We supply cutting machines to structural steel fabricators, who today saw, drill and grind their beams and pipes at separate stations.
We need a laser cutting machine that does this work on H-beams, pipe and plate in one place.

1. Volume: 30 machines a year.
2. H-beams 400 to 1,000 mm deep, with flanges up to 400 mm wide, 12 m long and up to 5 t. Web and both flanges are cut without turning the beam over.
3. Round pipe of 114 to 457 mm, with walls up to 12.7 mm, 12 m long, cut all round at up to 30 rpm.
4. A full-length beam and a full-length pipe stay set up at the same time.
5. Plate up to 2 m wide and 40 mm thick, lying flat. Whatever the beam burns away under it must lift out by hand, at under 10 kg a piece.
6. Weld bevels up to 45 degrees on all three.
7. Travel speeds of 30 m/min along the work and 60 m/min across it.
8. Floor space of 35 x 5.5 m, including laser and chiller. Nothing may rise above 3.2 m.
9. At most 18 t without the work, on an existing slab that may be 20 mm out of level.
10. It uses our 12 kW fibre laser source and its chiller. The delivery fibre may not bend tighter than 200 mm radius where it moves, and its fixed plug is 48 mm across.
11. Supply: 400 V three-phase, 63 kW.
12. Sparks, slag and grinding dust are constant. Electrical gear that travels must be IP54.
13. The machine stands in the customer's laser enclosure. The enclosure's contacts must stop beam and motion through two channels, and people near moving parts need a stop button in reach.
14. We are a steel fabrication shop with some milling and turning. Our saw takes 6 m lengths, and the only machine for longer work is a surface grinder with a 9 m table.

# The design

**What moves, the beam or the head**

The heaviest work is a 5 t beam, 12 m long. I could feed it past a fixed head, but that takes 12 m of floor on each side of the head, and the pipe needs a second line. It also means accelerating 5 t. A gantry over resting work moves about 1.8 t, by my estimate, so I let the work lie still.

Beam and pipe can lie side by side or end to end. Side by side, the tilted head still needs its room on both sides of the beam, so the pipe chuck's 577 mm guard widens the span from 2.65 m to about 3.23 m, and the crossbeam sags 1.8 times as much. I have 35 m of length, so I put two 12 m beds end to end and give the gantry 25.6 m of travel.

The beam lies with its web level. A three-axis head would cut only the web, and a 5 t beam would have to be rolled for each flange. I use five axes: travel, cross, vertical, turn and tilt. With the head tilted 90 degrees beside a 1,000 mm beam, the nozzle stands 4 mm off the flange and the fibre's plug ends 1,114 mm from the centre line. The spark liner is at 1,529 mm, which leaves room for the fibre's 200 mm bend.

**Thirty-one metres of straight rail on a poor floor**

The rails stay low and the gantry gets legs. Rails raised to the crossbeam would need a column at each of 58 feet. In the legs' own section that is 58 x 0.82 m x 72 kg/m = 3.4 t, and 16 t becomes 19.4 t. Half as many columns would pass on mass, but doubling the span makes the rail sag eight times as much.

Each rail is a 203 x 254 x 9.5 mm S235 box on feet 1 m apart. With 10 kN at mid-span it sags 10,000 x 1,000³ / (48 x 210,000 x 75.6e6) = 0.013 mm. Its shelves stand on M24 jack studs, which allow 45 mm up and 70 mm down. Their 38 mm holes allow 7 mm sideways.

The grinder's table and the saw set the segments: one of 8 m, three of 6 m, and a shorter nose and tail. The 8 m one is two sawn tubes butt-welded. No tube is straight enough to carry a guide, so separate pads are clamped to a straight jig, shimmed and stitch-welded. After stress relief and pressing, they clean up with 0.45 mm of grinding. Segments join on flanges with six M20 screws and two dowels, reamed after alignment.

A screw 26 m long would whip, so the gantry runs on racks. Driving one side only would twist it: 1.8 t at 2 m/s² is 3.6 kN, on a 1.33 m arm. Both sides therefore get a 19 N m servo, a 10:1 reducer and a pinion of 200 mm a turn. At 1,500 rpm that gives 30 m/min. Together they push 11 kN rated, against the 3.6 kN needed plus drag. The 26 kN peak is just what the reducers allow: 13 kN x 31.8 mm = 414 N m each. Three size 35 blocks a side, rated 49.5 kN each, carry about 10 kN.

**Reaching low under a 3.2 m ceiling**

The crossbeam is a closed 406 x 254 mm box, laid flat. A 180 kg carriage sags it 0.02 mm at mid-span. The carriage hangs in front, so twist matters as much, and an open I-section of the same plate would be several hundred times softer in twist. The cross axis uses a 5.7 N m servo, 10:1, at 3,000 rpm for 60 m/min. Its 1,700 N moves 180 kg at 9 m/s².

The ram is a 127 x 152 mm 6061 box with 900 mm of stroke. Hanging the wrist under its foot is the obvious layout, but that raises the ram's top from 2.84 m to about 3.45 m. I bolt the wrist to the ram's front face, 605 mm above the foot, and accept that the turn axis stands 422 mm ahead. A ball screw with 20 mm lead and its braked servo sit inside the ram. About 100 kg hangs there, or 1 kN, against 1,800 N rated.

Turn and tilt each have the same drive: a 400 W braked servo and a 100:1 strain wave unit, 67 N m at 180 degrees a second. Tilt has to hold about 13 N m: 10 kg of head and mount 50 mm off the axis, and 3 kg of hoses at 260 mm. The housings are milled 6061 plates. Ribs and a lid close the turn arm into a box, and two cheeks make a channel of the tilt arm.

**Holding three kinds of work**

Twelve posts carry the beam's web. If only two pairs touch, each post takes 12.5 kN. The posts slide on clamped shoes to suit the web, down to 75 mm from the middle. There the cross tube, with its legs at 780 mm, sees 12,500 x 705 / 68,800 = 128 MPa. With a post unbolted, its shoe's cheeks stay 4 mm below the slat tips, so plate can lie there.

Plate rests on loose toothed slats of 4.8 mm steel, about 5 kg each. One bay takes 13 kN of plate. An inner carrier bears a quarter of that, spread over 2 m, and its 1,500 mm span sees about 70 MPa at the slots.

The pipe lies on rollers in each bay of its bed and turns in a bought four-jaw air chuck. Jack screws lift the rollers for smaller pipes. If one stand takes half of a 1.66 t pipe, each roller bears 5 kN. The C45 axle then sees 117 MPa at its shoulder, where the screw hole leaves it hollow. The chuck drive's 50:1 gives 30 rpm and 870 N m. The ring gear and its pinion are 42CrMo4.

At 30 machines a year no casting or die pays. Frames are sawn, laser-cut and welded S235, and the folded covers are DC01.

**Fibre, sparks and stopping**

Laser and chiller weigh 0.9 t. On the gantry they would cut its rated acceleration from 6.1 to 4.1 m/s², so they stand on the floor and the fibre travels in energy chains of 200 and 225 mm radius. Its plug can't come off, so saddle, hood port and lid have openings of 52 mm or more along the way.

Fireproof bellows cover the guides and racks of rails and crossbeam. The ram's guides stay open and rely on steel scrapers. The front rail bellows folds into 1.73 m, which is why the rail has a nose beyond its last foot. Shields with wings travel beside the head. The wings clear the rail caps by 13 mm.

Five stop buttons (desk, pendant, both rear wings, headstock) and the enclosure's contacts share two channels. The beam goes off and the drives brake under power, and 0.5 s later torque is removed. The jaws hold 4 x 6,000 N x 0.2 x 0.229 m = 1,100 N m, and oil or scale can lower that, so chuck torque must be limited to 700 N m, in starting as in braking. A full pipe's 82 kg m², with about 20 more for chuck and motor, then stops in 102 x 3.14 / 700 = 0.46 s. That is so near the 0.5 s that it must be timed.

**Building and servicing it**

Foot plates are grouted, then rails joined, aligned and tied. Guides, racks, beds and headstock follow, then gantry, carriage, ram and wrist. Next come bellows, shield frames, cabinet and chains. The fibre is threaded before the other lines, and the shield panels close it up. A pump oils racks, ball nut and guide blocks. The cross motor lifts out through a hatch, and the cabinet sits behind a lift-off door.

**Check against the brief**

- Beams: met. With a 400 mm flange the ram's foot passes 27 mm over the tips in a square web cut, and the line scanner beside the head 17 mm. In a 45 degree web bevel the foot dips between the flanges, so the CNC must guard it. A cut along the web over a post needs that post slid aside. One across the web needs the pair moved to another cross tube, so that each part still lies on two pairs. Both are done before the beam is lowered and never under it.
- Pipe: sizes and 30 rpm met. The last 0.46 m at the chuck is out of reach with the head upright and facing forward. On 114 mm pipe the ram meets the chuck sooner and leaves about 0.66 m. To cut there, the pipe must be turned end for end, and the jaws then need a first end that is still square. A pipe shaped at both ends loses that length as a stub.
- Both set up at once: met.
- Plate: support and slat mass met. Cutting 40 mm is to be tested.
- Bevels: met on pipe and across beams. On plate they are met but for one slant: within 0.15 m of a long edge of thin plate, a head that leans outward would bring the ram's foot onto the saddle. Such an edge must be cut with its part face down, so that the head leans inward. Along a beam they are limited: the ram meets the flanges of a 400 mm beam, and an upward slant can't reach a flange's lower half. I have no cheap cure for these: may they be ground by hand? On thin plate the 45 degree bevel has only 1.5 mm of stroke to spare. With the head upright, the last 100 mm of stroke would run into the slats, so the CNC blocks it.
- Speeds: met by motor speed and gearing.
- Space: met, at 31.2 x 4.76 m with the shields at the front end of their travel, and 2.84 m high with the ram up. The stop buttons and pull wires still to come add about 0.1 m each way.
- Mass: 16 t by estimate, to be weighed.
- Slab: met by the jack studs. The beds and the headstock must be packed to the same level.
- Fibre: the plug's way and the radius in the chains are met. The free loop at the wrist has 200 mm with the head upright, and is to be tested at full turn and tilt.
- Supply: to be tested. Laser and chiller take 54 kW, which leaves 9 kW for 13.6 kW of motors that seldom all work at once. If they did, the sum would be 67.6 kW, so with the beam on the CNC must hold all but the chuck to half speed. That makes 10.6 / 2 = 5.3 kW, plus 2.2 kW for the chuck at 700 N m and 30 rpm, and leaves 1.5 kW for losses and the 24 V supplies.
- IP54: the cabinet's gasket, glands and filters are chosen for it, to be tested. Motors and sensors outside it must be ordered to the same rating.
- Stops: both channels are provided. A button in reach is missed at the front wings, whose nearest one is 4.3 m back on the rear wing. Both front wings must get their own, in the same two channels. It is missed along the turning pipe too, whose free end is over 8 m from any button when the gantry is at the chuck. A pull-wire stop must run along each side of the pipe's bed, outside the shields' way. Stopping times are to be tested.
- Shop limits: met on length. No sawn length passes 6 m and no ground segment passes 8 m. The chuck's two gears need a hobbing machine, so they must be bought from a gear cutter.

The model that follows doesn't have these changes yet. Three of them hold up its release: the stop buttons on the front wings, the pull wires along the pipe and the chuck's lower torque limit.

design.py (build123d, millimetres) builds the pieces and their assembly, and ends with product, the parts list, where each made piece names the folder of its shop programs. Part 1 of 6:

FILE: design.py
"""Ground-rail gantry fibre laser cutter for H-beam, pipe and plate.

x runs across the rails, y along them, z up; the origin is on the floor between the first feet.
Machine axes: X gantry (along y), Y carriage (along x), Z ram, C turn, B tilt, U pipe chuck.
"""
import math
from collections import defaultdict
from contextlib import contextmanager
from functools import partial

from build123d import *


# Stock. Box sections are (width, height, wall, corner radius), flats (width, thickness)
SHEET, SHEET_3 = 1.9, 3.04
PLATE_5, PLATE_6, PLATE_10, PLATE_13, PLATE_16, PLATE_19, PLATE_25 = 4.76, 6.35, 9.53, 12.7, 15.88, 19.05, 25.4
GROUND_16, GROUND_19, GROUND_25 = 15.6, 18.6, 25  # the same plates with their seats ground
LEAD_IN, LEAD_HOLE, OIL_HOLE = 0.5, 20, 9
TIGHT, SNUG, SLIP = 0.03, 0.01, 0.01  # an N7 bore is so much under size, a k5 or k6 shaft over, an h6 shaft under
PITCH = {3: 0.5, 4: 0.7, 5: 0.8, 6: 1, 8: 1.25, 10: 1.5, 12: 1.75, 16: 2, 20: 2.5, 24: 3}
CORE = {3: 2.5, 4: 3.3, 5: 4.2, 6: 5, 8: 6.8, 10: 8.5, 12: 10.2, 16: 14, 20: 17.5, 24: 21}
CLEAR = {3: 3.4, 4: 4.5, 5: 5.5, 6: 6.6, 8: 9, 10: 11, 12: 13.5, 16: 17.5, 20: 22, 24: 26}
SINK = {4: (7.5, 5), 6: (11, 7), 8: (14, 9), 10: (17.5, 11)}  # counterbores for ISO 4762
RIVET_NUTS = {4: (6.1, 9, 4.5, 1.1), 5: (7, 10, 5.5, 1.4), 6: (9, 12, 6.5, 3)}  # for walls too thin to tap: hole, length as set, thread, grams
RIVET = {m: size[0] for m, size in RIVET_NUTS.items()}
BUFFER, TO_SWITCH, TO_BUFFER = 50, 5, 10  # X, Y and Z trip a switch, then meet a buffer, so far beyond their range
SIDES = (-1, 1)

# Rails
RAIL_X, RAIL_LOW = 1325, 130
RAIL_BOX = (203.2, 254, 9.525, 16)
RAIL_HALF, RAIL_Z, RAIL_TOP = RAIL_BOX[0] / 2, RAIL_LOW + RAIL_BOX[1] / 2, RAIL_LOW + RAIL_BOX[1]
NOSE, SHORT, LONG, TAIL = 1640, 4000, 6000, 3200  # the first 8 m are two short tubes butt-welded, as the saw takes 6 m
FIRST_JOINT = -500
JOINTS = [FIRST_JOINT, *(FIRST_JOINT + 2 * SHORT + k * LONG for k in range(4))]
RAIL_START, RAIL_END = FIRST_JOINT - NOSE, JOINTS[-1] + TAIL
FLANGE_W, FLANGE_DROP = 300, 12
FLANGE_BOLTS = [(s * 126, z) for s in SIDES for z in (-95, 0, 95)]
FLANGE_DOWELS, DOWEL = [(s * 130, -48) for s in SIDES], 12
TIE_BOX, TIE_Y = (152.4, 254, 6.35, 12), (-660, 27600)
TIE_L = 2 * (RAIL_X - RAIL_HALF)
CAP_W, CAP_H, CAP_D, CAP_R, CAP_AHEAD = 240, 405, 90, 22, 75
CAP_Z, CAP_SCREWS = RAIL_LOW - 4 + CAP_H / 2, (-120, 120)
END_PLATE = (CAP_W - 2 * SHEET - 0.4, CAP_H - 8)
STRIP_H, STRIP_T = 60, 4
LUG_U, LUG_Z, LUG_R, LUG_EYE, LUG_Y = 132, 485, 26, 22, FIRST_JOINT + PLATE_16
OIL_BOX, OIL_BOX_Y, OIL_BOX_SCREWS = (140, 62, 58), 130, [(0, s * 42) for s in SIDES]  # from the nose's end

# Feet
FOOT_PITCH, FEET = 1000, 29
FOOT_PLATE, STUD_U, STUD_L = (410, 200), 155, 230
FOOT_ANCHORS = [(0, s * 60) for s in SIDES]  # for the foundation's M20 anchors
SHELF, SHELF_Z = (95, 160), 140
SHELF_HOLE, FOOT_WASHER = 38, (60, 25, 8)  # between its washers a rail shifts 7 each way, to be aligned
GUSSET_H, GUSSET_Y = 175, 66
NUTS = {10: (16, 8.4), 16: (24, 14.8), 20: (30, 18), 24: (36, 21.5)}  # ISO 4032: across flats, height

# X ways, measured from the rail's middle; they lie under the bellows
GUIDE_U, PINION_U, END_STOP_U, LEDGE_U = -48, 12, 20, 82
# No pad, here or on the crossbeam, follows its tube's bow. The tube is pressed straight to 1.5; the pads, clamped to a straight jig beam, touch its high
# spots, are shimmed in the hollows, and stitch-welded from the middle out. Stress-relieved and pressed true to 0.3, they clean up within their 0.45 of stock.
# A plano mill would take 3 off instead, but the only machine here that is long enough is the grinder
GUIDE_PAD, RACK_PAD, LEDGE, PAD_GAP = (44.45, PLATE_19), (25.4, PLATE_19), (6.35, 22.225), 20
PAD_TOP = RAIL_TOP + GROUND_19
GUIDE_PITCH, RACK_L, Y_RACK_L, RACK_HOLES = 80, 1000, 960, 8
RACK_PITCH, Y_RACK_PITCH = RACK_L // RACK_HOLES, Y_RACK_L // RACK_HOLES
GUIDE_35 = dict(w=34, h=29, waist=25, top=48, gap=7.5, flange=(100, 18), body=68, length=(112.4, 80), holes=(62, 82))
GUIDE_30 = dict(w=28, h=26, waist=20.5, top=42, gap=6, flange=(90, 16), body=58, length=(97.4, 70), holes=(52, 72))
X_GUIDE_L, X_GUIDES, X_GUIDE_START = 4000, 7, FIRST_JOINT + GUIDE_PITCH
X_RACKS, X_RACK_START = 26, FIRST_JOINT + 7 * RACK_PITCH
RACK_3 = dict(module=3, pitch=10, length=RACK_L, size=29, screw=8, from_line=17)
RACK_2 = dict(module=2, pitch=20 / 3, length=Y_RACK_L, size=24, screw=6, from_line=14)
HELIX, PINION_TURN, PINION_W = 19.53, 200, 27  # mm of rack a turn
PINION_R = PINION_TURN / (2 * math.pi)
RACK_U = PINION_U + PINION_R
BELLOWS_W, BELLOWS_Z, BELLOWS_H, PLEAT = 208, 407, 98, 24
LEG_PLEATS = (30, 34)  # the legs reach in toward the rack and the guide, which keep them on their ledges
X_PLEATS = 290
BELLOWS_FRAME, BELLOWS_TAB = 3, 20
BELLOWS_SCREWS = [(s * 70, BELLOWS_H + 10) for s in SIDES]
END_STOP, END_STOP_FOOT, BUFFER_H = (30, 93), (110, 40), 68  # length and height of upright and foot; the buffer's axis over the rail
CAM, SENSOR_L, SENSOR_GAP = (50.8, PLATE_6, 60), 100, 2.5

# Cable trough
TROUGH_X, TROUGH_Z, TROUGH, TROUGH_Y, TROUGH_PITCH, TROUGHS = -1852, 225, (136, 110), 740, 2900, 9  # it guides the chain with 5 of play
TROUGH_L = TROUGH_PITCH - 4
TROUGH_ARMS, TROUGH_STUD_X, TROUGH_FEED = (450, 2450), 40, (80, 420)  # the feed slot lies so far behind the chain's fixed end
TROUGH_INSIDE = TROUGH[0] / 2 - SHEET_3
GLIDE_W, GLIDE_PITCH, GLIDE_SCREW_Z, GLIDE_SCREWS = 20, TROUGH_PITCH // 2, 25, (100, 720, 1340)
GLIDE_SLOT, GLIDE_GAP = 13, 8  # each bar is fixed by its middle screw; its ends slide, as it grows more than the trough
TROUGH_STAND = (160, 70)  # width, flange

# Slat beds
BED_STARTS, BAY, BAYS = (0, 13400), 2000, 6
BED_W, BED_FROM, BED_L = 2200, -50, 1990
CROSS_BOX, CROSS_Y, CROSS_LOW = (101.6, 101.6, 6.35, 10), (0, 1500), 90
CROSS_TOP = CROSS_LOW + CROSS_BOX[1]
EDGE_BOX = (50.8, 152.4, 4.8, 8)
BED_LEG_BOX, BED_LEG_X, BED_PAD = (63.5, 63.5, 6.35, 10), 780, 150
CARRIER_X, CARRIER_H = (-1000, -520, 0, 520, 1000), 120
SLAT_Y = [first + 80 * k for first in (100, 1100) for k in range(11)]
SLAT_Z, SLAT_H, TOOTH_PITCH, TOOTH_H, SLAT_TEETH = 270, 80, 41, 28, 51  # the carriers keep 78 under their slots
SLAT_L = TOOTH_PITCH * SLAT_TEETH
POST_BOX, POST_X, POST_BOLT, CHEEK = (101.6, 101.6, 6.35, 10), 400, 115, (76, 145)
SHIM = (24, 17, 1)
FORK = POST_BOX[0] + 2 * SHIM[2]  # between the cheeks: room for the tube's tolerance, weld pull and paint; shims fill what is left
POST_EYE = 60  # a cross hole so far under the cap takes the lifting hook
SHOE, SHOE_BOLTS, SHOE_TOP = (140, 176), [(0, s * 68) for s in SIDES], CROSS_TOP + PLATE_10

# Work
WORK_W, WORK_H, WORK_WEB, WORK_FLANGE, WORK_Y, WORK_L, WORK_Z = 1000, 440, 16, 22, -140, 11850, 865
POST_L = WORK_Z - WORK_WEB / 2 - PLATE_10 - SHOE_TOP
PIPE_D, PIPE_WALL, PIPE_Y, PIPE_L, PIPE_Z = 457.2, 12.7, 13350, 11940, 745

# Pipe rollers and chuck
ROLLER_D, ROLLER_W, ROLLER_ANGLE = 120, 60, 35
ROLLER_X = (PIPE_D + ROLLER_D) / 2 * math.sin(math.radians(ROLLER_ANGLE))
ROLLER_Z = PIPE_Z - (PIPE_D + ROLLER_D) / 2 * math.cos(math.radians(ROLLER_ANGLE))
BEARING = (25, 52, 15)  # 6205 and 7205: bore, outside, width
INNER_RING, BEARING_SHOULDER, ROLLER_EDGE, ROLLER_SEAT = 33.6, 44, 2, BEARING[1] - TIGHT  # N7, as the outer ring turns
JOURNAL, CIRCLIP = BEARING[0] + SNUG, (23.9, 1.2)  # k5; DIN 471 groove and thickness
AXLE_FLANGE, AXLE_COLLAR, AXLE_THREAD, AXLE_BOLT = (44, 6), (32, 8), (10, 22), (16, 27)
SMALL_PIPE_SEAT, ROLLER_CLAMP, ROLLER_LIFT, ROLLER_STAND_W = (70, -270), (105, -325), 180, 300  # from the pipe's axis
STRADDLE, JACK_X, JACK_LUG, JACK_L = 10, 38, (44, 50, 28), 220  # half the notch; the lug's width, length and hole
JACK_LUG_Z, STAND_SHOE_X = SHOE_TOP + 12, STRADDLE + SHOE[0] / 2
CHUCK_D, CHUCK_L, CHUCK_Y, JAW = 560, 170, 25300, (70, 90)
CHUCK_PCD, CHUCK_TAIL, CHUCK_OPENING = 270, (150, 420), (110, 480)
JAW_RANGE = [(d - PIPE_D) / 2 for d in CHUCK_OPENING]
JAW_TAIL, JAW_WAY, JAW_LUG = 212, ((50, 10), (64, 22)), (22, 34)  # the T-way's widths and depths; the drive lug's side and depth
SLEW = dict(bore=160, d=295, w=35, track=227.5, ridge=9.9, inner=184, outer=270, holes=12)
GEAR_MODULE, GEAR_TEETH, U_PINION_TEETH, BACKLASH = 3, 110, 22, 0.05
GEAR_W, GEAR_RECESS, GEAR_WELL, GEAR_FROM_WALL = 44, (300, 17.9), (204, 11), 19
CENTRING, CENTRING_SEAT = (148, 20), 4  # the centring ring's bore and length, and its depth in the gear
WALL_Y = CHUCK_Y + CHUCK_L + GEAR_W + GEAR_FROM_WALL
WALL_R, WALL_FOOT, GUARD_L, GUARD_ARC, GUARD_SCREWS = 285, 360, 80, 359.9, (-30, 50, 130, 210)
U_PUSHER, WALL_EAR, GUARD_NOTCHES = 304, (322, 84), ((-90, 42), (0, 10))  # notches for the wall's foot and ear: middle and half angle
CHUCK_BASE, CHUCK_RIB, CHUCK_RIB_X, CHUCK_VALVE = (500, 620), (380, 500), 70, (-130, 240)
GUARD_R, NOTCH_GAP = WALL_R + 1.7, 1  # it stands on washers
CHUCK_BASE_Y = WALL_Y + CHUCK_BASE[1] / 2 - 100
UNION_D, UNION_L = 110, 90

# Servo motors and planetary reducers
SERVO_180 = dict(flange=180, lip=18, pilot=114.3, pcd=200, screw=12, length=200, shaft=(35, 79), key=(10, 3))
SERVO_130 = dict(flange=130, lip=12, pilot=110, pcd=145, screw=8, length=190, shaft=(22, 55), key=(6, 2.5))
SERVO_100 = dict(flange=100, lip=10, pilot=95, pcd=115, screw=6, length=230, shaft=(24, 45), key=(8, 3))
SERVO_60 = dict(flange=60, lip=7, pilot=50, pcd=70, screw=5, length=135, shaft=(14, 30), key=(5, 2))
REDUCER_D, REDUCER_PILOT, REDUCER_PCD, REDUCER_SHAFT = 115, 80, 100, (32, 90)
SPLINE_TEETH, SPLINE_ROOT = 24, 29.5  # DIN 5480 32 x 1.25 x 24: its flanks bear 60 MPa at the reducer's 414 N m
PINION_SEAT = (33, 5)  # a plain land at the shoulder, which centres the pinion
X_REDUCER_L, Y_REDUCER_L, END_WASHER = 190, 160, (40, 10.5, 2.5)

# Gantry
GANTRY_Y, X_RANGE = 15900, (-15700, 9900)
SADDLE, SADDLE_Z = (330, 1200), PAD_TOP + GUIDE_35["top"]
SADDLE_TOP = SADDLE_Z + GROUND_25
X_BLOCKS, X_DRIVE_Y = (-520, -290, 520), 345  # the screws of all blocks lie clear of the leg
DRIVE_PLATE, DRIVE_BOLTS, PUSHER_U = (160, 250, 19), (100, 216), -112
SADDLE_NOTCH, SADDLE_NOTCH_Y = (70, 12), 400  # length and depth: the fibre's plug passes between saddle and shield frame
SADDLE_END_Z, SADDLE_END_SCREWS = (440, 528), (-55, 55)
X_SENSOR = (-108, -520)
OIL_PORT, OIL_LEAD, OIL_LANE_U = 7, 25, 64  # a guide block's port under its top, the line's straight before it, and the way past the X pinion
PUMP, PUMP_AT, PUMP_SCREWS, X_OILER = (100, 100, 230), (90, 545), [(s * 60, 0) for s in SIDES], (RACK_U, 481)
LEG_BOX, LEG_PLATE_L, LEG_BOLT_Y = (203.2, 304.8, 9.525, 16), 410, 180
LEG_FOOT_W, LEG_FOOT_BOLTS, LEG_HEAD, LEG_HEAD_BOLTS, LEG_DOWEL = 250, (-95, 0, 95), (-390, 125), (-340, -120, 95), 48
HAUNCH, HAUNCH_Y = 270, 125
BEAM_BOX, BEAM_L, BEAM_LOW = (406.4, 254, 9.525, 16), 3090, 1340
BEAM_Z, BEAM_TOP, BEAM_FRONT = BEAM_LOW + BEAM_BOX[1] / 2, BEAM_LOW + BEAM_BOX[1], GANTRY_Y - BEAM_BOX[0] / 2
BEAM_TUBE_L = BEAM_L - 2 * PLATE_13
LEG_L = BEAM_LOW - SADDLE_TOP - 3 * GROUND_16
BEAM_END_SCREWS, BEAM_PORT_X, PORT = (300, 160), 1400, 40
Y_GUIDE_L, Y_GUIDE_Z, Y_GUIDE_PAD, Y_RACK_PAD, Y_PAD_T = 2960, 85, (38.1, 15.875), (25.4, 15.875), 15.4
Y_PAD_FACE, Y_RACK_RUN, Y_RACK_Y, Y_RACK_Z = BEAM_FRONT - Y_PAD_T, 3 * Y_RACK_L, 15745, BEAM_TOP + Y_PAD_T
Y_BELLOWS_Y, Y_BELLOWS_Z, Y_PLEAT, Y_PLEATS = (15590, 15900), (1310, 1682), 45, 34  # pleats open from 2.4 to 78; shut it takes 88 of the 113 at the buffer, and leaves the buffer its stroke
Y_BUFFER_Y, Y_SENSOR, Y_OILER = 15667, (-110, 15832), (-85, Y_RACK_Y)
Y_CAM = (25.4, 25.4, 60)  # behind the pinion's way; it keeps the switch over three sensing distances from the beam
BEAM_BACK = BEAM_FRONT + BEAM_BOX[0]
TRAY, TRAY_X, TRAY_Z, TRAY_SCREW_Z = (140, 70), (-1150, 1260), 1473, 58  # it hangs on the beam's rear wall
TRAY_Y = BEAM_BACK + TRAY[0] / 2

# Carriage; x is measured from its middle
CARRIAGE_X, Y_TRAVEL = -15, 2500
CARRIAGE_W, CARRIAGE_T, CARRIAGE_Z = 342.9, 25, (1310, 1920)
CARRIAGE_BACK = Y_PAD_FACE - GUIDE_30["top"]
CARRIAGE_FRONT = CARRIAGE_BACK - CARRIAGE_T
Y_BLOCK_X, Z_GUIDE_X, Z_BLOCK_Z = 128, 46, (1420, 1755)
Y_PINION_Y, Y_SHELF_TOP = Y_RACK_Y + PINION_R, Y_RACK_Z + 1 + REDUCER_SHAFT[1]
Y_SHELF, Y_SHELF_SCREWS = (220, 19), (-135, -80, 80, 135)
Y_SHELF_Z = Y_SHELF_TOP - Y_SHELF[1] / 2
Y_BELLOWS_SCREWS = (15690, 15820)
STOP_BAR, STOP_BAR_SCREWS = (50.8, 38.1, BEAM_L - Y_TRAVEL - 2 * (BUFFER + TO_BUFFER)), (-120, 120)
HOOD_W, HOOD_TOP, HOOD_SCREWS = 310, 2070, (-120, 0, 120)
LID_NOTCH = (70, 55)  # width and depth: the fibre's plug passes it
HOOD_APRON, APRON_SCREWS = 1835, [(s * 130, 1860) for s in SIDES]
TOW_RIB, TOW_RIB_X = (235, 140), 115
HATCH, HATCH_OPENING, HATCH_SCREWS, HATCH_Y = (200, 164), 144, (176, 110), Y_PINION_Y - CARRIAGE_BACK

# Ram; its origin is on its axis, at its foot
RAM_BOX, RAM_Z, RAM_L, Z_RANGE = (127, 152.4, 12.7, 3), 1310, 1472, (-845, 55)  # low enough for a 45 degree bevel on plate; the CNC allows the last 100 only to a tilted head
RAM_SEAT, RAM_SHOULDERS = 1.2, (-32, 31.5)  # milled seats: their depth, the master guide's datum shoulder, and the other's free one
RAM_BACK = CARRIAGE_FRONT - GUIDE_30["top"]
RAM_HALF = RAM_BOX[1] / 2 - RAM_SEAT
RAM_Y, RAM_FRONT = RAM_BACK - RAM_HALF, RAM_BACK - 2 * RAM_HALF
RAM_VENT, RAM_VENT_AT = 25, (-35, RAM_L - 120)  # air for the Z motor
RAM_SLOT, PLUG_WINDOW, Z_GUIDE_L = (50, 1090, 12), (70, 62, 12), 1360  # width, length, corner
Z_SENSOR, Z_FLAG, NUT_OILER = (-112, 1765), (62, 44, 40), (16, 1660)  # switch: x, z; flag: reach, leg, height; oil line: y, z
PLUG, PLUG_T, PLUG_SCREWS = (101.2, 126.6), 38, (-42, 42)  # each is milled to the measured bore of its own ram, with its seat in line with the guides
Z_BEARING_Z, Z_MOTOR_Z, Z_MOTOR_T = 1095, 1232, 19
SCREW_D, SCREW_LEAD, SCREW_END, SCREW_KEY = 32, 20, (20, 30), (6, 2.5)
SCREW_SHOULDER, SCREW_JOURNAL = Z_BEARING_Z + PLUG_T - 2 * BEARING[2], 50
FLOAT = 1  # the lower bearing slides so far each way in its seat, as the ram and the screw grow unlike
LOW_SHOULDER = PLUG_T - FLOAT
LOW_BEARING_Z = LOW_SHOULDER - BEARING[2]
BALL_NUT = dict(d=50, length=90, flange=(80, 12), flats=62, pcd=65, angles=(45, 90, 135, 225, 270, 315))
NUT_ARM, NUT_ARM_Z, NUT_ARM_NECK, NUT_ARM_SCREWS = (70, 44), 1472, 44, (24, 24)
STOP_RING, RETAINER, RETAINER_PCD = (50, 36, 20), (84, 36), 68
COUPLING, COUPLING_Z = (55, 66), SCREW_SHOULDER + SCREW_JOURNAL + 2

# Wrist; the two joints share reducer, adapter, hub and motor
C_Y, C_Z, B_Z, NOZZLE_Z = 15000, 1915, 1445, 1095
WAVE = dict(flange=(115, 9), pcd=102, holes=12, body=90, depth=27.5, face=21, length=55.5, bore=29, shaft=35, output=(76, 57), input=(42, 35.5))
WAVE_END = WAVE["face"] + 1 - WAVE["length"]
PILOT_D, PILOT_DEPTH = WAVE["output"][0] + 0.02, 0.7  # each output stands 1 proud and centres in a recess; its 12 screws hold 280 N m
PIN = 6  # two dowels locate every other joint from ram to head
WRIST_T, WRIST_W = 25, 124
ADAPTER_D, ADAPTER_T, ADAPTER_SEAT = WAVE["flange"][0] + 3, 22, 3
HUB_D, HUB_FLANGE, HUB_PILOT = (WAVE["bore"] - 0.04, WAVE["input"][0] + 2), 5, 18  # pilot and flange
HUB_COLLAR, SET_SCREW, SET_ANGLE = (28, 5), (3, 6), 60
BACK_PLATE, BACK_SCREWS = (16, 200), [(s * 24, z) for s in SIDES for z in (50, 110, 175)]
C_REACH = RAM_FRONT - BACK_PLATE[0] - C_Y
EDGE_SCREWS, EDGE_PINS, BACK_PINS = (-40, 0, 40), (-20, 20), [(0, 50), (0, 175)]
C_RIB, C_RIB_X, C_RIB_SCREWS, C_RIB_END_SCREWS = (360, 100, 12), 55, (40, 115, 190, 265, 340), (22, 78)  # housing, ribs and lid make a closed box
YOKE_OFFSET, YOKE_FRONT, YOKE_T = 42, 50, 25
TILT_CHEEK, CHEEK_SCREW_Y, CHEEK_SCREW_Z = (-20, 105, 12), (-9, 7), (60, 140, 220, 300, 380)  # front and rear edge at the top, thickness
YOKE_TOP = C_Z - WAVE["face"]
B_FACE = C_Y + YOKE_OFFSET - WAVE["face"]
MOUNT, MOUNT_SCREWS, MOUNT_WELL, HOLLOW = (130, 100, 44), (114, 70), (74, 15), 38
MOUNT_PINS = [(s * MOUNT_SCREWS[0] / 2, 0) for s in SIDES]
HEAD_W, HEAD_D = 96, 100
HEAD_Y = B_FACE - MOUNT[2] - HEAD_D / 2

# Energy chains: (width, thickness, link pitch)
CHAIN_125, CHAIN_75, CHAIN_TAB = (125, 44, 90), (75, 44, 60), 40
FIBRE_BEND, FIBRE_FLEX = 100, 200  # the fibre's least radius where it lies still, and where it moves
X_CHAIN_R, X_CHAIN_FIXED, X_CHAIN_LOOP, X_CHAIN_MOVING, TOW_Z = FIBRE_FLEX, 13730, 8500, 16900, 392
Y_CHAIN_R, Y_CHAIN_END, Y_CHAIN_LOOP = FIBRE_FLEX, -250, 400
Z_CHAIN_R, Z_CHAIN_X, Z_CHAIN_MOVING, Z_CHAIN_LOOP = 225, 112, 2220, 2505
Z_CHAIN_Y = CARRIAGE_BACK + CHAIN_75[1] / 2 - 4
Z_TOW_Y = Z_CHAIN_Y - 2 * Z_CHAIN_R + CHAIN_75[1] / 2

# Shields; y is measured from their middle
SHIELD_Y, SHIELD_HALF, SHIELD_X, SHIELD_Z = 15420, 2140, 1585, (400, 1090)
FRAME_BOX = (50.8, 50.8, 3.2, 5)
FRAME_X, FRAME_TOP = SHIELD_X - SHEET - FRAME_BOX[0] / 2, SHIELD_Z[1] - SHEET
FRAME_IN = FRAME_X - FRAME_BOX[0] / 2
PANEL_PITCH, PANEL_GAP, PANEL_SCREW_Y, PANEL_SCREW_Z = 925, 5, 380, SADDLE_TOP - FRAME_BOX[0] / 2
PANEL_Y = [(k - 1.5) * PANEL_PITCH for k in range(4)]
LOCK_Y, LOCK_Z = 340, 585
DOOR_LIP = (60, 14)  # it reaches over the cabinet's flange
LOCK_GRIP, TONGUE, TONGUE_CATCH = 18, (19, 45, 4), 12
WING_X, WING_Z, WING_D, WING_R, WING_NOTCH = (690, 1490), (440, 1075), 210, 60, (1185, 544)  # the notch clears the rails' caps and their screws as the wing hangs and sways
WING_BACK = SHIELD_HALF - WING_D
END_POST_Y = WING_BACK + FRAME_BOX[0] / 2
FRAME_L = 2 * (WING_BACK + FRAME_BOX[0])
UPRIGHT_L = FRAME_TOP - FRAME_BOX[0] - SADDLE_TOP
ARM_FROM, ARM_Z = 720, (580, WING_Z[1] - SHEET - FRAME_BOX[0] / 2)
ARM_L = FRAME_IN - ARM_FROM
WING_SCREWS = (780, 1100, 1420)
CORNER_L, CORNER_R, CORNER_SCREWS = SHIELD_HALF - 2 * PANEL_PITCH - PANEL_GAP / 2, 40, (545, 945)
CORNER_TAB, TAB_SCREW_X, TAB_SCREW_Z = (1500, 1540, 550), 1516, (75, 255)  # from and to across the machine, and height; screws from its middle
BAR_Z, BAR_H, BAR_X, LENS_X, BAR_SCREWS, BAR_SLOT = 738, 66, (692, 1544), (790, 1446), (798, 1438), 6
FIN_H, FIN_R = 285, 80
OUTRIGGER, OUTRIGGER_Y, OUTRIGGER_U = (130, 100), (-300, 540), 135
STAY_SCREWS, STAY_Z = (-60, 60), 960
LINER_Z = (492, 1085)

# Stop stations on both rear wings and behind the headstock's wall
STATION, STATION_SCREWS, WING_STOP, CHUCK_STOP = (72, 55), [(0, s * 48) for s in SIDES], (1440, 900), (-205, 50)

# Drive cabinet behind the left door
CABINET_Y, CABINET_L, CABINET_Z, CABINET_D = 16905, 790, (540, 1000), 230
CABINET_SCREWS = [(s * 340, z) for s in SIDES for z in (PANEL_SCREW_Z, FRAME_TOP - FRAME_BOX[0] / 2)]
BIG_DRIVE, SMALL_DRIVE, DRIVE_Z = (90, 210, 190), (45, 170, 160), 830
BIG_DRIVES, SMALL_DRIVES = (330, 230, 130, 30), (-55, -115)
DIN_RAIL, DIN_Y, DIN_Z = 650, 55, 620
OPENING = (-345, 385, 546, 985)  # in the cabinet's front: from and to along it, and in height
FRONT, COVER = (-CABINET_L / 2 - SHEET_3, 410, 517, 1014), (-361, 407, 524, 1007)
GASKET_T = 2  # 3 of foam, squeezed by a third
FRONT_SCREWS = [(x, z) for x in (-330, -100, 140, 370) for z in (535, 996)] + [(x, z) for x in (-353, 397) for z in (690, 840)]
BOARD, BOARD_AT, BOARD_HOLES = (120, 80, 1.6), (-270, 840), [(x, y) for x in (-55, 0, 55) for y in (-35, 35)]
BOARD_TERMINALS = {"supply": (-42, -33), "fan": (-28, -33), "lights": (24, 33), "valve": (10.5, 33), "drives": (25, -33), "brakes": (-32, 33), "limits": (53, 4), "head": (-53, 21.5), "pump": (-53, 9.5), "relay": (-10.5, 33)}
FAN_SCREWS = 105

# Console; its origin is on the floor under the screen's top edge
CONSOLE_AT, CONSOLE_W = (-2145, 5180), 390
DESK = [(-380, 945), (-380, 985), (-60, 985), (0, 1290), (70, 1290), (70, 1255)]
SCREEN, SCREEN_AT, SCREEN_SCREWS = (368, 205), 197, (352, 150)
BUTTON_AT, BUTTON_X, STOP_X = 50, [-130 + 40 * k for k in range(6)], 135
PEDESTAL_BOX, PEDESTAL_X, PEDESTAL_Y, PEDESTAL_LEAN = (63.5, 152.4, 3.2, 6), 87, -130, 13
CONSOLE_BASE = (440, 560)
PEDESTAL_H = DESK[0][1] - SHEET_3 - PLATE_10
PEDESTAL_L = PEDESTAL_H / math.cos(math.radians(PEDESTAL_LEAN))

# Floor units
LASER, LASER_AT = (620, 1140, 950), (-2860, 14830)
CHILLER, CHILLER_AT, CHILLER_FANS = (700, 1900, 850), (-2700, 16440), (-490, 490)
EARTH_Y, BOND_Z = 15250, 270
BOND_U, BOND_Y, HEADSTOCK_BOND = 24, GUSSET_Y + PLATE_13 / 2, 26000  # each bed frame and the headstock have a strap to a foot gusset of the left rail
BONDS = {y: (y // FOOT_PITCH + 1) * FOOT_PITCH for start in BED_STARTS for y in range(start, start + BAYS * BAY, BAY)}
GAS_PANEL, GAS_PANEL_AT, GAS_INLETS = (120, 150, 200), (-2330, 14520), (-48, 0, 48)

STEEL, SHEET_STEEL, ALU = "mild steel S235", "steel DC01", "aluminium 6061-T6"
GREY, DARK, BLACK, WHITE, SILVER = "#4c4c4f paint", "#2a2a2c paint", "#18181a paint", "#eceef0 paint", "anodised aluminium"
ON_FLOOR, CUT = (Align.CENTER, Align.CENTER, Align.MIN), Mode.SUBTRACT


# ---------------------------------------------------------------- frames and features
def up(x=0, y=0, z=0):
    return Location((x, y, z))


def facing(x_dir, z_dir, x=0, y=0, z=0):
    return Location(Plane((x, y, z), x_dir, z_dir))


# A frame is named by the way its z looks; in the four upright ones y points up
down = partial(facing, (1, 0, 0), (0, 0, -1))
front, back = partial(facing, (1, 0, 0), (0, -1, 0)), partial(facing, (-1, 0, 0), (0, 1, 0))
right, left = partial(facing, (0, 1, 0), (1, 0, 0)), partial(facing, (0, -1, 0), (-1, 0, 0))
MIDDLE = [(0, 0)]


def corners(a, b, x=0, y=0):
    return [(x + i * a / 2, y + j * b / 2) for i in SIDES for j in SIDES]


def polar(r, angle):
    return r * math.cos(math.radians(angle)), r * math.sin(math.radians(angle))


def bolt_circle(pcd, count, start=0):
    return [polar(pcd / 2, start + 360 * k / count) for k in range(count)]


def row(length, pitch, y=0):
    return [((k + 0.5) * pitch, y) for k in range(int(length // pitch))]


def block(x0, x1, y0, y1, z0, z1, mode=Mode.ADD):
    with Locations(((x0 + x1) / 2, (y0 + y1) / 2, (z0 + z1) / 2)):
        Box(abs(x1 - x0), abs(y1 - y0), abs(z1 - z0), mode=mode)


def boss(d, z0, z1, face=Location(), spots=MIDDLE, mode=Mode.ADD):
    with Locations(*[face * Pos(x, y, z0) for x, y in spots]):
        Cylinder(d / 2, z1 - z0, align=ON_FLOOR, mode=mode)


def drill(face, d, spots, depth):
    boss(d, -depth, 0, face, spots, CUT)


def tap(face, m, spots, depth):
    """Blind threads, drilled three pitches deeper."""
    drill(face, m, spots, depth)
    drill(face, CORE[m], spots, depth + 3 * PITCH[m])


def counterbore(face, m, spots, through, depth=None):
    drill(face, CLEAR[m], spots, through)
    drill(face, SINK[m][0], spots, depth or SINK[m][1])


def seat(face, d, depth):
    """A bore with its lead-in."""
    drill(face, d, MIDDLE, depth)
    with Locations(face * Pos(0, 0, -LEAD_IN)):
        Cone(d / 2, d / 2 + LEAD_IN, LEAD_IN, align=ON_FLOOR, mode=CUT)


def key(d, size, z0, z1):
    """A DIN 6885 key, which comes with its shaft."""
    block(0, d / 2 + size[1], -size[0] / 2 + 0.01, size[0] / 2 - 0.01, z0, z1)


def keyway(d, size, z0, z1):
    block(0, d / 2 + size[1] + 0.3, -size[0] / 2, size[0] / 2, z0, z1, CUT)


def spline(over=0):
    """The corners of a reducer's splined shaft end, so much over size; its involute flanks are drawn straight"""
    step, tip, root = 360 / SPLINE_TEETH, (REDUCER_SHAFT[0] + over) / 2, (SPLINE_ROOT + over) / 2
    return [polar(r, (k + f) * step) for k in range(SPLINE_TEETH) for r, f in ((root, -0.36), (tip, -0.16), (tip, 0.16), (root, 0.36))]


def outline(points, rounded=()):
    """A polygon; rounded lists (corner number, radius)."""
    with BuildSketch() as sketch:
        with BuildLine():
            Polyline(*points, close=True)
        make_face()
        for k, r in rounded:
            fillet(sketch.vertices().sort_by_distance((*points[k], 0))[0], r)
    return sketch.sketch


def rectangle(x0, x1, y0, y1, r=0):
    return outline([(x0, y0), (x1, y0), (x1, y1), (x0, y1)], [(k, r) for k in range(4) if r])


def centred(w, h, r=0):
    return rectangle(-w / 2, w / 2, -h / 2, h / 2, r)


def slots(length, d, spots):
    with BuildSketch() as sketch:
        with Locations(*spots):
            SlotOverall(length, d)
    return sketch.sketch


def folded(points, t, wide=None):
    """The section of a bent sheet that lies to the left of the points. Bends have one thickness of radius inside, or wide = {corner: outside radius}."""
    p = [Vector(*q) for q in points]
    ways = [(b - a).normalized() for a, b in zip(p, p[1:])]
    normals = [Vector(-w.Y, w.X) for w in ways]
    mitres = [normals[0], *((a + b) / (1 + a.dot(b)) for a, b in zip(normals, normals[1:])), normals[-1]]
    other = [tuple(q + m * t)[:2] for q, m in zip(p, mitres)]
    rounded = []
    for k in range(1, len(p) - 1):
        outside = (wide or {}).get(k, 2 * t)
        radii = (outside, outside - t) if ways[k - 1].cross(ways[k]).Z > 0 else (outside - t, outside)
        rounded += zip((k, 2 * len(p) - 1 - k), radii)
    return outline([*points, *other[::-1]], rounded)


def prism(sketch, z0, z1, face=Location(), mode=Mode.ADD):
    extrude(face * Pos(0, 0, z0) * sketch, z1 - z0, dir=Plane(face).z_dir, mode=mode)


def turned(profile):
    """Revolves (radius, z) points about z."""
    revolve((Plane.XZ * outline(profile)).faces(), Axis.Z)


def plate(sketch, t, *holes):
    """A flat piece on z = 0; holes are (diameter, spots)."""
    with BuildPart() as part:
        prism(sketch, 0, t)
        for d, spots in holes:
            drill(up(z=t), d, spots, t)
    return part.part


def box_tube(section, length, start=0):
    w, h, wall, r = section
    with BuildPart() as tube:
        prism(centred(w, h, r), start, start + length)
        prism(centred(w - 2 * wall, h - 2 * wall, max(r - wall, 0)), start, start + length, mode=CUT)
    return tube.part


def ring(outside, bore, length):
    with BuildPart() as part:
        boss(outside, 0, length)
        drill(up(z=length), bore, MIDDLE, length)
    return part.part


def gear_outline(teeth, r, module, backlash):
    """Involute teeth of 20 degrees on the pitch radius r, the first on +x."""
    def involute(radius):
        a = math.acos(base / radius)
        return math.degrees(math.tan(a) - a)

    base, root, tip, step = r * math.cos(math.radians(20)), r - 1.25 * module, r + module, 360 / teeth
    low = max(base, root)
    flank = [(q, step / 4 - math.degrees(backlash / 2 / r) + involute(r) - involute(q)) for q in (low, (low + tip) / 2, tip)]
    edges = []
    for k in range(teeth):
        rise, fall = ([polar(q, k * step + s * a) for q, a in flank] for s in SIDES)
        feet = [polar(root, k * step + a) for a in (-flank[0][1], flank[0][1], step - flank[0][1])]
        edges += [Edge.make_three_point_arc(*rise), Edge.make_line(rise[-1], fall[-1]), Edge.make_three_point_arc(*fall), Edge.make_line(*feet[1:])]
        if low > root:
            edges += [Edge.make_line(feet[0], rise[0]), Edge.make_line(fall[0], feet[1])]
    return Face(Wire(edges))


def threads(face, d, spots, depth, male=False, pitch=None):
    """The threads of a bought unit, from a face inward."""
    return [{"male": male, "d": d, "pitch": pitch or PITCH[d], "from": list((face * Pos(x, y)).position), "to": list((face * Pos(x, y, -depth)).position)} for x, y in spots]


# ---------------------------------------------------------------- parts list
PIECES, MAKERS = {}, {}


def listed(entry):
    def register(maker):
        folder = maker.__name__.removeprefix("make_")
        name = folder.replace("_", " ").capitalize()
        PIECES[name], MAKERS[name] = entry if "bought" in entry else {"folder": folder, **entry}, maker
        return maker
    return register


def made(material, finish, **more):
    return listed({"material": material, "finish": finish, **more})


def bought(what, material, finish, grams, **more):
    return listed({"bought": what, "material": material, "finish": finish, "grams": grams, **more})


# ---------------------------------------------------------------- fasteners
SCREW_KINDS = {  # standard, and for each thread: head diameter or flats, head height, key
    "Cap screw": ("ISO4762", {3: (5.5, 3, 2.5), 4: (7, 4, 3), 5: (8.5, 5, 4), 6: (10, 6, 5), 8: (13, 8, 6), 10: (16, 10, 8), 12: (18, 12, 10), 16: (24, 16, 14), 20: (30, 20, 17)}),
    "Button screw": ("ISO7380", {3: (5.7, 1.65, 2), 4: (7.6, 2.2, 2.5), 5: (9.5, 2.75, 3), 6: (10.5, 3.3, 4), 8: (14, 4.4, 5), 10: (17.5, 5.5, 6)}),
    "Hexagon bolt": ("ISO4017", {10: (16, 6.4, 0), 16: (24, 10, 0)})}


def hexagon(flats):
    return outline(bolt_circle(flats / math.cos(math.radians(30)), 6))


def make_screw(kind, m, length):
    d, h, socket = SCREW_KINDS[kind][1][m]
    with BuildPart() as screw:
        boss(m, -length, 0)
        if kind == "Hexagon bolt":
            prism(hexagon(d), 0, h)
        elif kind == "Cap screw":
            boss(d, 0, h)
        else:
            turned([(0, 0), (d / 2, 0), (d / 2, 0.25 * h), (0.25 * d, h), (0, h)])
        if socket:
            prism(hexagon(socket), 0.45 * h, h, mode=CUT)
    return screw.part


def make_nut(m):
    return plate(hexagon(NUTS[m][0]), NUTS[m][1], (m, MIDDLE))


def make_rivet_nut(m):  # as set, flush with the wall
    hole, length, thread, _ = RIVET_NUTS[m]
    with BuildPart() as nut:
        boss(hole, -length, 0)
        drill(up(), m, MIDDLE, length)
        drill(up(), CLEAR[m], MIDDLE, length - thread)
    return nut.part


@listed({"bought": "ISO7040 M6"})
def make_nylon_insert_nut():
    with BuildPart() as nut:
        prism(hexagon(10), 0, 5.2)
        turned([(0, 5.2), (4.7, 5.2), (4, 7), (0, 7)])
        drill(up(z=7), 6, MIDDLE, 7)
    return nut.part


@listed({"bought": "STUD M6x16"})
def make_clinch_stud():
    with BuildPart() as stud:
        boss(6, 0, 16)
    return stud.part


STUD_FLANGE = (14, 1)  # a ring terminal or a foot seats on it, clear of the paint
WELD_STUD = bought("short-cycle weld stud M6 x 12 with a 14 mm flange, steel 4.8, copper plated", STEEL, "copper", 3.2, threads=threads(up(z=12), 6, MIDDLE, 10, True))


@WELD_STUD
def make_weld_stud():
    with BuildPart() as stud:
        boss(STUD_FLANGE[0], 0, STUD_FLANGE[1])
        boss(6, 0, 12)
    return stud.part


@WELD_STUD
def make_earth_stud():
    return make_weld_stud()


EARTH_WIRE_END = (18.4, 0, 2.8)


@bought("crimp ring terminal M6, 4-6 mm2", "copper", "tin", 1.9)
def make_ring_terminal():
    end, _, r = EARTH_WIRE_END
    with BuildPart() as terminal:
        boss(12, 0, 1)
        block(0, 13, -2.4, 2.4, 0, 1)
        boss(2 * r + 0.2, 12.2, end, right(z=r))
        drill(up(z=1), 6.4, MIDDLE, 1)
    return terminal.part


@bought("shaft circlip DIN 471 25 x 1.2, groove 23.9 x 1.3", "spring steel", "blackened steel", 1.8, flexible=True)
def make_circlip():
    groove, t = CIRCLIP
    with BuildPart() as clip:
        boss(groove + 4.8, 0, t, up(0, 0.6))
        block(-6.1, 6.1, -15.2, -7, 0, t)
        drill(up(z=t), groove, MIDDLE, t)
        drill(up(z=t), 2, [(s * 4.1, -13.5) for s in SIDES], t)
        block(-2.1, 2.1, -groove, 0, 0, t, CUT)
    return clip.part


@listed({"bought": f"ROD M24x{STUD_L}"})
def make_jack_stud():
    with BuildPart() as stud:
        boss(24, -STUD_L, 0)
    return stud.part


@listed({"bought": "ISO2338 12x30"})
def make_dowel():
    return make_pin(DOWEL, 30)


def make_pin(d, length):
    with BuildPart() as pin:
        boss(d, 0, length)
        chamfer(pin.edges().filter_by(GeomType.CIRCLE), d / 10)
    return pin.part


@listed({"bought": "ISO7089 M12"})
def make_washer():
    return ring(24, 13, 2.5)


@listed({"bought": "ISO7089 M6"})
def make_guard_washer():
    return ring(12, 6.4, 1.6)


@bought("large washer ISO 7093 M10", "steel", "zinc steel", 12)
def make_large_washer():
    return ring(30, 10.5, 2.5)


@bought("heavy washer DIN 6340 M20", "hardened steel", "blackened steel", 76)
def make_heavy_washer():
    return ring(50, 21, 6)


@bought("heavy washer DIN 6340 M24", "hardened steel", "blackened steel", 147)
def make_foot_washer():
    return ring(*FOOT_WASHER)


@bought("shim washer DIN 988 17 x 24, 0.1 to 2 thick to suit", "steel", "bright steel", 1.8)
def make_post_shim():
    return ring(*SHIM)


@bought("shaft end washer M10, 40 x 10.5 x 2.5", "steel", "zinc steel", 23)
def make_shaft_end_washer():
    return ring(*END_WASHER)


@bought("polyurethane rubber stop buffer 50 x 50, 80 Shore A, tapped M10 in its steel base", "rubber", "black rubber", 150, threads=threads(down(), 10, MIDDLE, 12))
def make_buffer():
    with BuildPart() as buffer:
        boss(BUFFER, 0, BUFFER)
        fillet(buffer.edges().sort_by(Axis.Z)[-1], 6)
        drill(down(), 10, MIDDLE, 12)
    return buffer.part


@bought("inductive limit switch M18 x 1, 8 mm, 24 V PNP NC, M12 plug", "brass", "nickel", 70, threads=threads(up(z=SENSOR_L - 10), 18, MIDDLE, SENSOR_L - 10, True, 1))
def make_limit_switch():
    with BuildPart() as switch:
        boss(18, 0, SENSOR_L - 10)
        boss(12, SENSOR_L - 10, SENSOR_L)
    return switch.part


@bought("sensor lock nut M18 x 1", "brass", "nickel", 8, threads=threads(up(z=4), 18, MIDDLE, 4, pitch=1))
def make_switch_nut():
    return plate(hexagon(24), 4, (18, MIDDLE))


# ---------------------------------------------------------------- rails
@made(STEEL, GREY)
def make_nose_tube():
    with BuildPart() as tube:
        add(box_tube(RAIL_BOX, NOSE - GROUND_16))
        drill(front(0, -RAIL_BOX[1] / 2, OIL_BOX_Y), 6, OIL_BOX_SCREWS, RAIL_BOX[2])
        for s, wall in zip(SIDES, (front, back)):  # spent oil drains through to the box
            drill(wall(0, s * RAIL_BOX[1] / 2, OIL_BOX_Y), OIL_HOLE, MIDDLE, RAIL_BOX[2])
    return tube.part


@made(STEEL, GREY)
def make_short_rail_tube():
    return box_tube(RAIL_BOX, SHORT - GROUND_16)


@made(STEEL, GREY)
def make_long_rail_tube():
    return box_tube(RAIL_BOX, LONG - 2 * GROUND_16)


@made(STEEL, GREY)
def make_tail_rail_tube():
    return box_tube(RAIL_BOX, TAIL - GROUND_16)


@made(STEEL, GREY)
def make_joint_flange():
    top = RAIL_BOX[1] / 2
    return plate(rectangle(-FLANGE_W / 2, FLANGE_W / 2, -top - FLANGE_DROP, top, 8), GROUND_16, (CLEAR[20], FLANGE_BOLTS), (DOWEL, FLANGE_DOWELS), (PORT, MIDDLE))


def pad(flat, t, run, gap, m, pitch):
    """A seat along x, tapped and ground after welding"""
    return plate(rectangle(gap, run - gap, -flat[0] / 2, flat[0] / 2), t, (m, row(run, pitch)))


@made(STEEL, "ground steel")
def make_short_guide_pad():
    return pad(GUIDE_PAD, GROUND_19, SHORT, PAD_GAP, 8, GUIDE_PITCH)


@made(STEEL, "ground steel")
def make_long_guide_pad():
    return pad(GUIDE_PAD, GROUND_19, LONG, PAD_GAP, 8, GUIDE_PITCH)


@made(STEEL, "ground steel")
def make_tail_guide_pad():
    return pad(GUIDE_PAD, GROUND_19, TAIL, PAD_GAP, 8, GUIDE_PITCH)


@made(STEEL, "ground steel")
def make_short_rack_pad():
    return pad(RACK_PAD, GROUND_19, SHORT, PAD_GAP, 8, RACK_PITCH)


@made(STEEL, "ground steel")
def make_long_rack_pad():
    return pad(RACK_PAD, GROUND_19, LONG, PAD_GAP, 8, RACK_PITCH)


@made(STEEL, "ground steel")
def make_tail_rack_pad():
    return pad(RACK_PAD, GROUND_19, TAIL, PAD_GAP, 8, RACK_PITCH)


def ledge(run):
    """A flat on edge, along x, on which the bellows slide."""
    return plate(rectangle(PAD_GAP, run - PAD_GAP, -LEDGE[0] / 2, LEDGE[0] / 2), LEDGE[1])


@made(STEEL, DARK)
def make_nose_ledge():
    return ledge(NOSE)


@made(STEEL, DARK)
def make_short_ledge():
    return ledge(SHORT)


@made(STEEL, DARK)
def make_long_ledge():
    return ledge(LONG)


@made(STEEL, DARK)
def make_tail_ledge():
    return ledge(TAIL)


@made(STEEL, GREY)
def make_foot_shelf():
    w, l = SHELF
    return plate(outline([(0, -l / 2), (w, -l / 2), (w, l / 2), (0, l / 2)], [(1, 6), (2, 6)]), PLATE_16, (SHELF_HOLE, [(STUD_U - RAIL_HALF, 0)]))


@made(STEEL, GREY)
def make_foot_gusset():
    return plate(outline([(0, 0), (86, 0), (86, 18), (42, 48), (42, GUSSET_H), (0, GUSSET_H)], [(3, 30), (4, 24)]), PLATE_13)


@made(STEEL, DARK)
def make_foot_plate():
    return plate(centred(*FOOT_PLATE, 6), PLATE_19, (24, [(s * STUD_U, 0) for s in SIDES]), (CLEAR[20], FOOT_ANCHORS))


@bought("waste oil box 0.4 litre", "PP", "black plastic", 90)
def make_oil_box():
    w, l, h = OIL_BOX
    with BuildPart() as box:
        prism(centred(w, l, 5), 0, h)
        add(plate(centred(30, l + 40, 5), 3, (CLEAR[6], OIL_BOX_SCREWS)))
        prism(centred(w - 5, l - 5, 2.5), 0, h - 2.5, mode=CUT)
    return box.part


@made(STEEL, GREY)
def make_cross_tie():
    with BuildPart() as tie:
        add(box_tube(TIE_BOX, TIE_L))
        drill(front(0, -TIE_BOX[1] / 2, TIE_L / 2), 9, MIDDLE, TIE_BOX[2])  # vent
    return tie.part


@made(STEEL, GREY)
def make_lifting_eye():
    with BuildPart() as lug:
        prism(outline([(LUG_U - LUG_R - 16, RAIL_TOP), (FLANGE_W / 2 - 8, RAIL_TOP), (LUG_U + LUG_R, RAIL_TOP + 30), (LUG_U + LUG_R, LUG_Z), (LUG_U - LUG_R, LUG_Z), (LUG_U - LUG_R, RAIL_TOP + 16)]), 0, PLATE_16)
        boss(2 * LUG_R, 0, PLATE_16, up(LUG_U, LUG_Z))
        drill(up(LUG_U, LUG_Z, PLATE_16), LUG_EYE, MIDDLE, PLATE_16)
    return lug.part

@made(STEEL, GREY)
def make_end_stop():  # stands edgewise to the 17 kN of a gantry that runs on at full speed
    (t, h), (foot, low) = END_STOP, END_STOP_FOOT
    with BuildPart() as stop:
        prism(outline([(-t, 0), (foot - t, 0), (foot - t, low / 2), (low / 2, low), (0, low), (0, h), (-t, h)], [(4, 3)]), 0, PLATE_25)
        drill(left(-t, BUFFER_H, PLATE_25 / 2), CLEAR[10], MIDDLE, t)
    return stop.part


@made(STEEL, GREY)
def make_limit_cam():
    return plate(centred(CAM[2], CAM[0]), CAM[1])


@made(STEEL, DARK)
def make_beam_cam():
    return plate(centred(Y_CAM[2], Y_CAM[0]), Y_CAM[1])


@made(STEEL, DARK)
def make_rail_end_plate():
    w, h = END_PLATE
    with BuildPart() as end:
        add(plate(centred(w, h, 3), PLATE_13, (6, [(x, BELLOWS_Z + z - CAP_Z) for x, z in BELLOWS_SCREWS])))
        for edge in (right(w / 2, 0, PLATE_13 / 2), left(-w / 2, 0, PLATE_13 / 2)):
            tap(edge, 5, [(z, 0) for z in CAP_SCREWS], 12)
    return end.part


CAP_SECTION = [(CAP_D, CAP_H / 2), (0, CAP_H / 2), (0, -CAP_H / 2), (CAP_D, -CAP_H / 2)]


@made(SHEET_STEEL, WHITE)
def make_cap_shell():
    with BuildPart() as shell:
        prism(folded(CAP_SECTION, SHEET, {1: CAP_R, 2: CAP_R}), SHEET - CAP_W / 2, CAP_W / 2 - SHEET, right())
    return shell.part


CAP_HOLES = [(CAP_AHEAD - PLATE_13 / 2, z) for z in CAP_SCREWS]


@made(SHEET_STEEL, WHITE)
def make_cap_side():
    return plate(outline(CAP_SECTION, [(1, CAP_R), (2, CAP_R)]), SHEET, (CLEAR[5], CAP_HOLES))


@made("rubber EPDM", "black rubber")
def make_bump_strip():
    return plate(centred(CAP_W, STRIP_H, 2), STRIP_T)


@made(SHEET_STEEL, BLACK)
def make_trough():  # clinched studs leave its floor smooth
    (w, h), fixed, slot = TROUGH, (X_CHAIN_FIXED - TROUGH_Y) % TROUGH_PITCH, TROUGH_INSIDE - GLIDE_W
    with BuildPart() as trough:
        prism(folded([(-w / 2, h), (-w / 2, 0), (w / 2, 0), (w / 2, h)], SHEET_3), 0, TROUGH_L, back())
        drill(up(z=SHEET_3), 6, TROUGH_STUDS, SHEET_3)
        drill(up(z=SHEET_3), CLEAR[6], [(x, fixed + CHAIN_TAB / 2) for x in chain_screws(CHAIN_125)], SHEET_3)
        drill(right(w / 2, 0, GLIDE_SCREW_Z), CLEAR[6], [(y + GLIDE_SCREWS[1], 0) for y in (0, GLIDE_PITCH)], w)
        prism(slots(GLIDE_SLOT, CLEAR[6], [(y + v, 0) for y in (0, GLIDE_PITCH) for v in GLIDE_SCREWS[::2]]), -w, 0, right(w / 2, 0, GLIDE_SCREW_Z), CUT)
        prism(rectangle(-slot, slot, *(fixed + y for y in TROUGH_FEED), 10), 0, SHEET_3, mode=CUT)
    return trough.part


GLIDE_SIDE, GLIDE_HOLES = right(GLIDE_W / 2, 0, GLIDE_SCREW_Z - SHEET_3), [(y, 0) for y in GLIDE_SCREWS]


@bought("PE glide bar 20 x 44 for a chain trough, with M6 inserts", "HDPE", "black plastic", 1210, threads=threads(GLIDE_SIDE, 6, GLIDE_HOLES, GLIDE_W))
def make_glide_bar():  # carries the upper run behind the chain's fixed end, level with the lower run
    with BuildPart() as bar:
        block(-GLIDE_W / 2, GLIDE_W / 2, 0, GLIDE_PITCH - GLIDE_GAP, 0, CHAIN_125[1])
        chamfer(bar.edges().filter_by(Axis.Y).group_by(Axis.Z)[0], 3)  # clear of the trough's bend
        chamfer(bar.edges().filter_by(Axis.X).group_by(Axis.Z)[-1], 3)
        drill(GLIDE_SIDE, 6, GLIDE_HOLES, GLIDE_W)
    return bar.part


STAND_SCREWS = [(s * 72, 0) for s in SIDES]
TROUGH_STUDS = [(s * TROUGH_STUD_X, y) for s in SIDES for y in TROUGH_ARMS]


@made(STEEL, BLACK)
def make_trough_stand():
    w, flange = TROUGH_STAND
    with BuildPart() as stand:
        prism(folded([(flange / 2, TROUGH_Z), (-flange / 2, TROUGH_Z), (-flange / 2, 0), (flange / 2, 0)], PLATE_5), -w / 2 - 10, w / 2 + 10, right())
        drill(up(z=TROUGH_Z), CLEAR[6], STAND_SCREWS + [(s * TROUGH_STUD_X, 0) for s in SIDES], PLATE_5)  # for the gas panel or the trough
        drill(up(z=PLATE_5), CLEAR[10], [(0, flange / 5)], PLATE_5)  # floor anchor
    return stand.part


# ---------------------------------------------------------------- guides, racks, bellows and chains
def guide_section(size, play):
    w, n, h = size["w"] / 2 + play, size["waist"] / 2 + play, size["h"]
    half = [(w, 0), (w, 0.45 * h), (n, 0.58 * h), (n, 0.68 * h), (w, 0.8 * h), (w, h + play)]
    return outline(half + [(-y, z) for y, z in half[::-1]])


def guide(size, length):
    with BuildPart() as rail:
        prism(guide_section(size, 0), 0, length, right())
        counterbore(up(z=size["h"]), 8, row(length, GUIDE_PITCH), size["h"], 12)
    return rail.part


def guide_block(size):
    (whole, steel), (w, t), body, top, gap = size["length"], size["flange"], size["body"], size["top"], size["gap"]
    with BuildPart() as carriage:
        block(-steel / 2, steel / 2, -body / 2, body / 2, gap, top)
        block(-steel / 2, steel / 2, -w / 2, w / 2, top - t, top)
        block(-whole / 2, whole / 2, 1 - body / 2, body / 2 - 1, gap, top - 2)  # end caps with wipers
        prism(guide_section(size, 0.08), -whole, whole, right(), CUT)
        drill(up(z=top), 10, corners(*size["holes"]), t)
    return carriage.part


def block_threads(size):
    return threads(up(z=size["top"]), 10, corners(*size["holes"]), size["flange"][1])


RAIL_35, RAIL_30 = "profile rail and carriage 35, flanged, 49.5 kN", "profile rail and carriage 30, flanged, with steel scrapers, 38.7 kN"


@bought(RAIL_35, "bearing steel", "ground steel", 25200)
def make_x_guide():
    return guide(GUIDE_35, X_GUIDE_L)


@bought(RAIL_35, "bearing steel", "ground steel", 1560, threads=block_threads(GUIDE_35))
def make_x_block():
    return guide_block(GUIDE_35)


@bought(RAIL_30, "bearing steel", "ground steel", 13230)
def make_y_guide():
    return guide(GUIDE_30, Y_GUIDE_L)


@bought(RAIL_30, "bearing steel", "ground steel", 6080)
def make_z_guide():
    return guide(GUIDE_30, Z_GUIDE_L)


@bought(RAIL_30, "bearing steel", "ground steel", 1090, threads=block_threads(GUIDE_30))
def make_guide_block():
    return guide_block(GUIDE_30)


def rack_screws(size):
    return row(size["length"], size["length"] // RACK_HOLES, -size["from_line"])


def rack(size):
    """Along x with its pitch line on y = 0 and its helical teeth toward +y."""
    m, p, h = size["module"], size["pitch"], size["size"]
    flank, slant = math.tan(math.radians(20)), h * math.tan(math.radians(HELIX))
    tooth = [(-p / 4 - 1.25 * m * flank, -1.25 * m), (m * flank - p / 4, m), (p / 4 - m * flank, m), (p / 4 + 1.25 * m * flank, -1.25 * m)]
    teeth = [(x + u - slant / 2, v) for x, _ in row(size["length"] + p / 2, p) for u, v in tooth]
    a, b = 0.1 - slant / 2, size["length"] - 0.1 - slant / 2
    with BuildPart() as bar:
        extrude(outline([(a, m - h), (a, -1.25 * m), *teeth, (b, -1.25 * m), (b, m - h)]), math.hypot(h, slant), dir=(slant, 0, h))
        counterbore(up(z=h), size["screw"], rack_screws(size), h)
    return bar.part


def pinion_bore():
    prism(outline(spline()), 0, PINION_W, mode=CUT)
    drill(up(z=PINION_W), PINION_SEAT[0], MIDDLE, PINION_SEAT[1])


def rack_pinion(size):
    twist = math.degrees(PINION_W * math.tan(math.radians(HELIX)) / PINION_R)
    teeth = gear_outline(round(PINION_TURN / size["pitch"]), PINION_R, size["module"], 0.2)
    with BuildPart() as pinion:
        add(Solid.extrude_linear_with_rotation(teeth, (0, 0, 0), (0, 0, PINION_W), twist))
        pinion_bore()
    return pinion.part


RACK_SET_3, RACK_SET_2 = "ground helical rack and pinion set, module 3, 20 teeth, splined bore", "ground helical rack and pinion set, module 2, 30 teeth, splined bore"


@bought(RACK_SET_3, "hardened steel", "ground steel", 5700)
def make_x_rack():
    return rack(RACK_3)


@bought(RACK_SET_3, "hardened steel", "ground steel", 490)
def make_x_pinion():
    return rack_pinion(RACK_3)


@bought(RACK_SET_2, "hardened steel", "ground steel", 4050)
def make_y_rack():
    return rack(RACK_2)


@bought(RACK_SET_2, "hardened steel", "ground steel", 490)
def make_y_pinion():
    return rack_pinion(RACK_2)
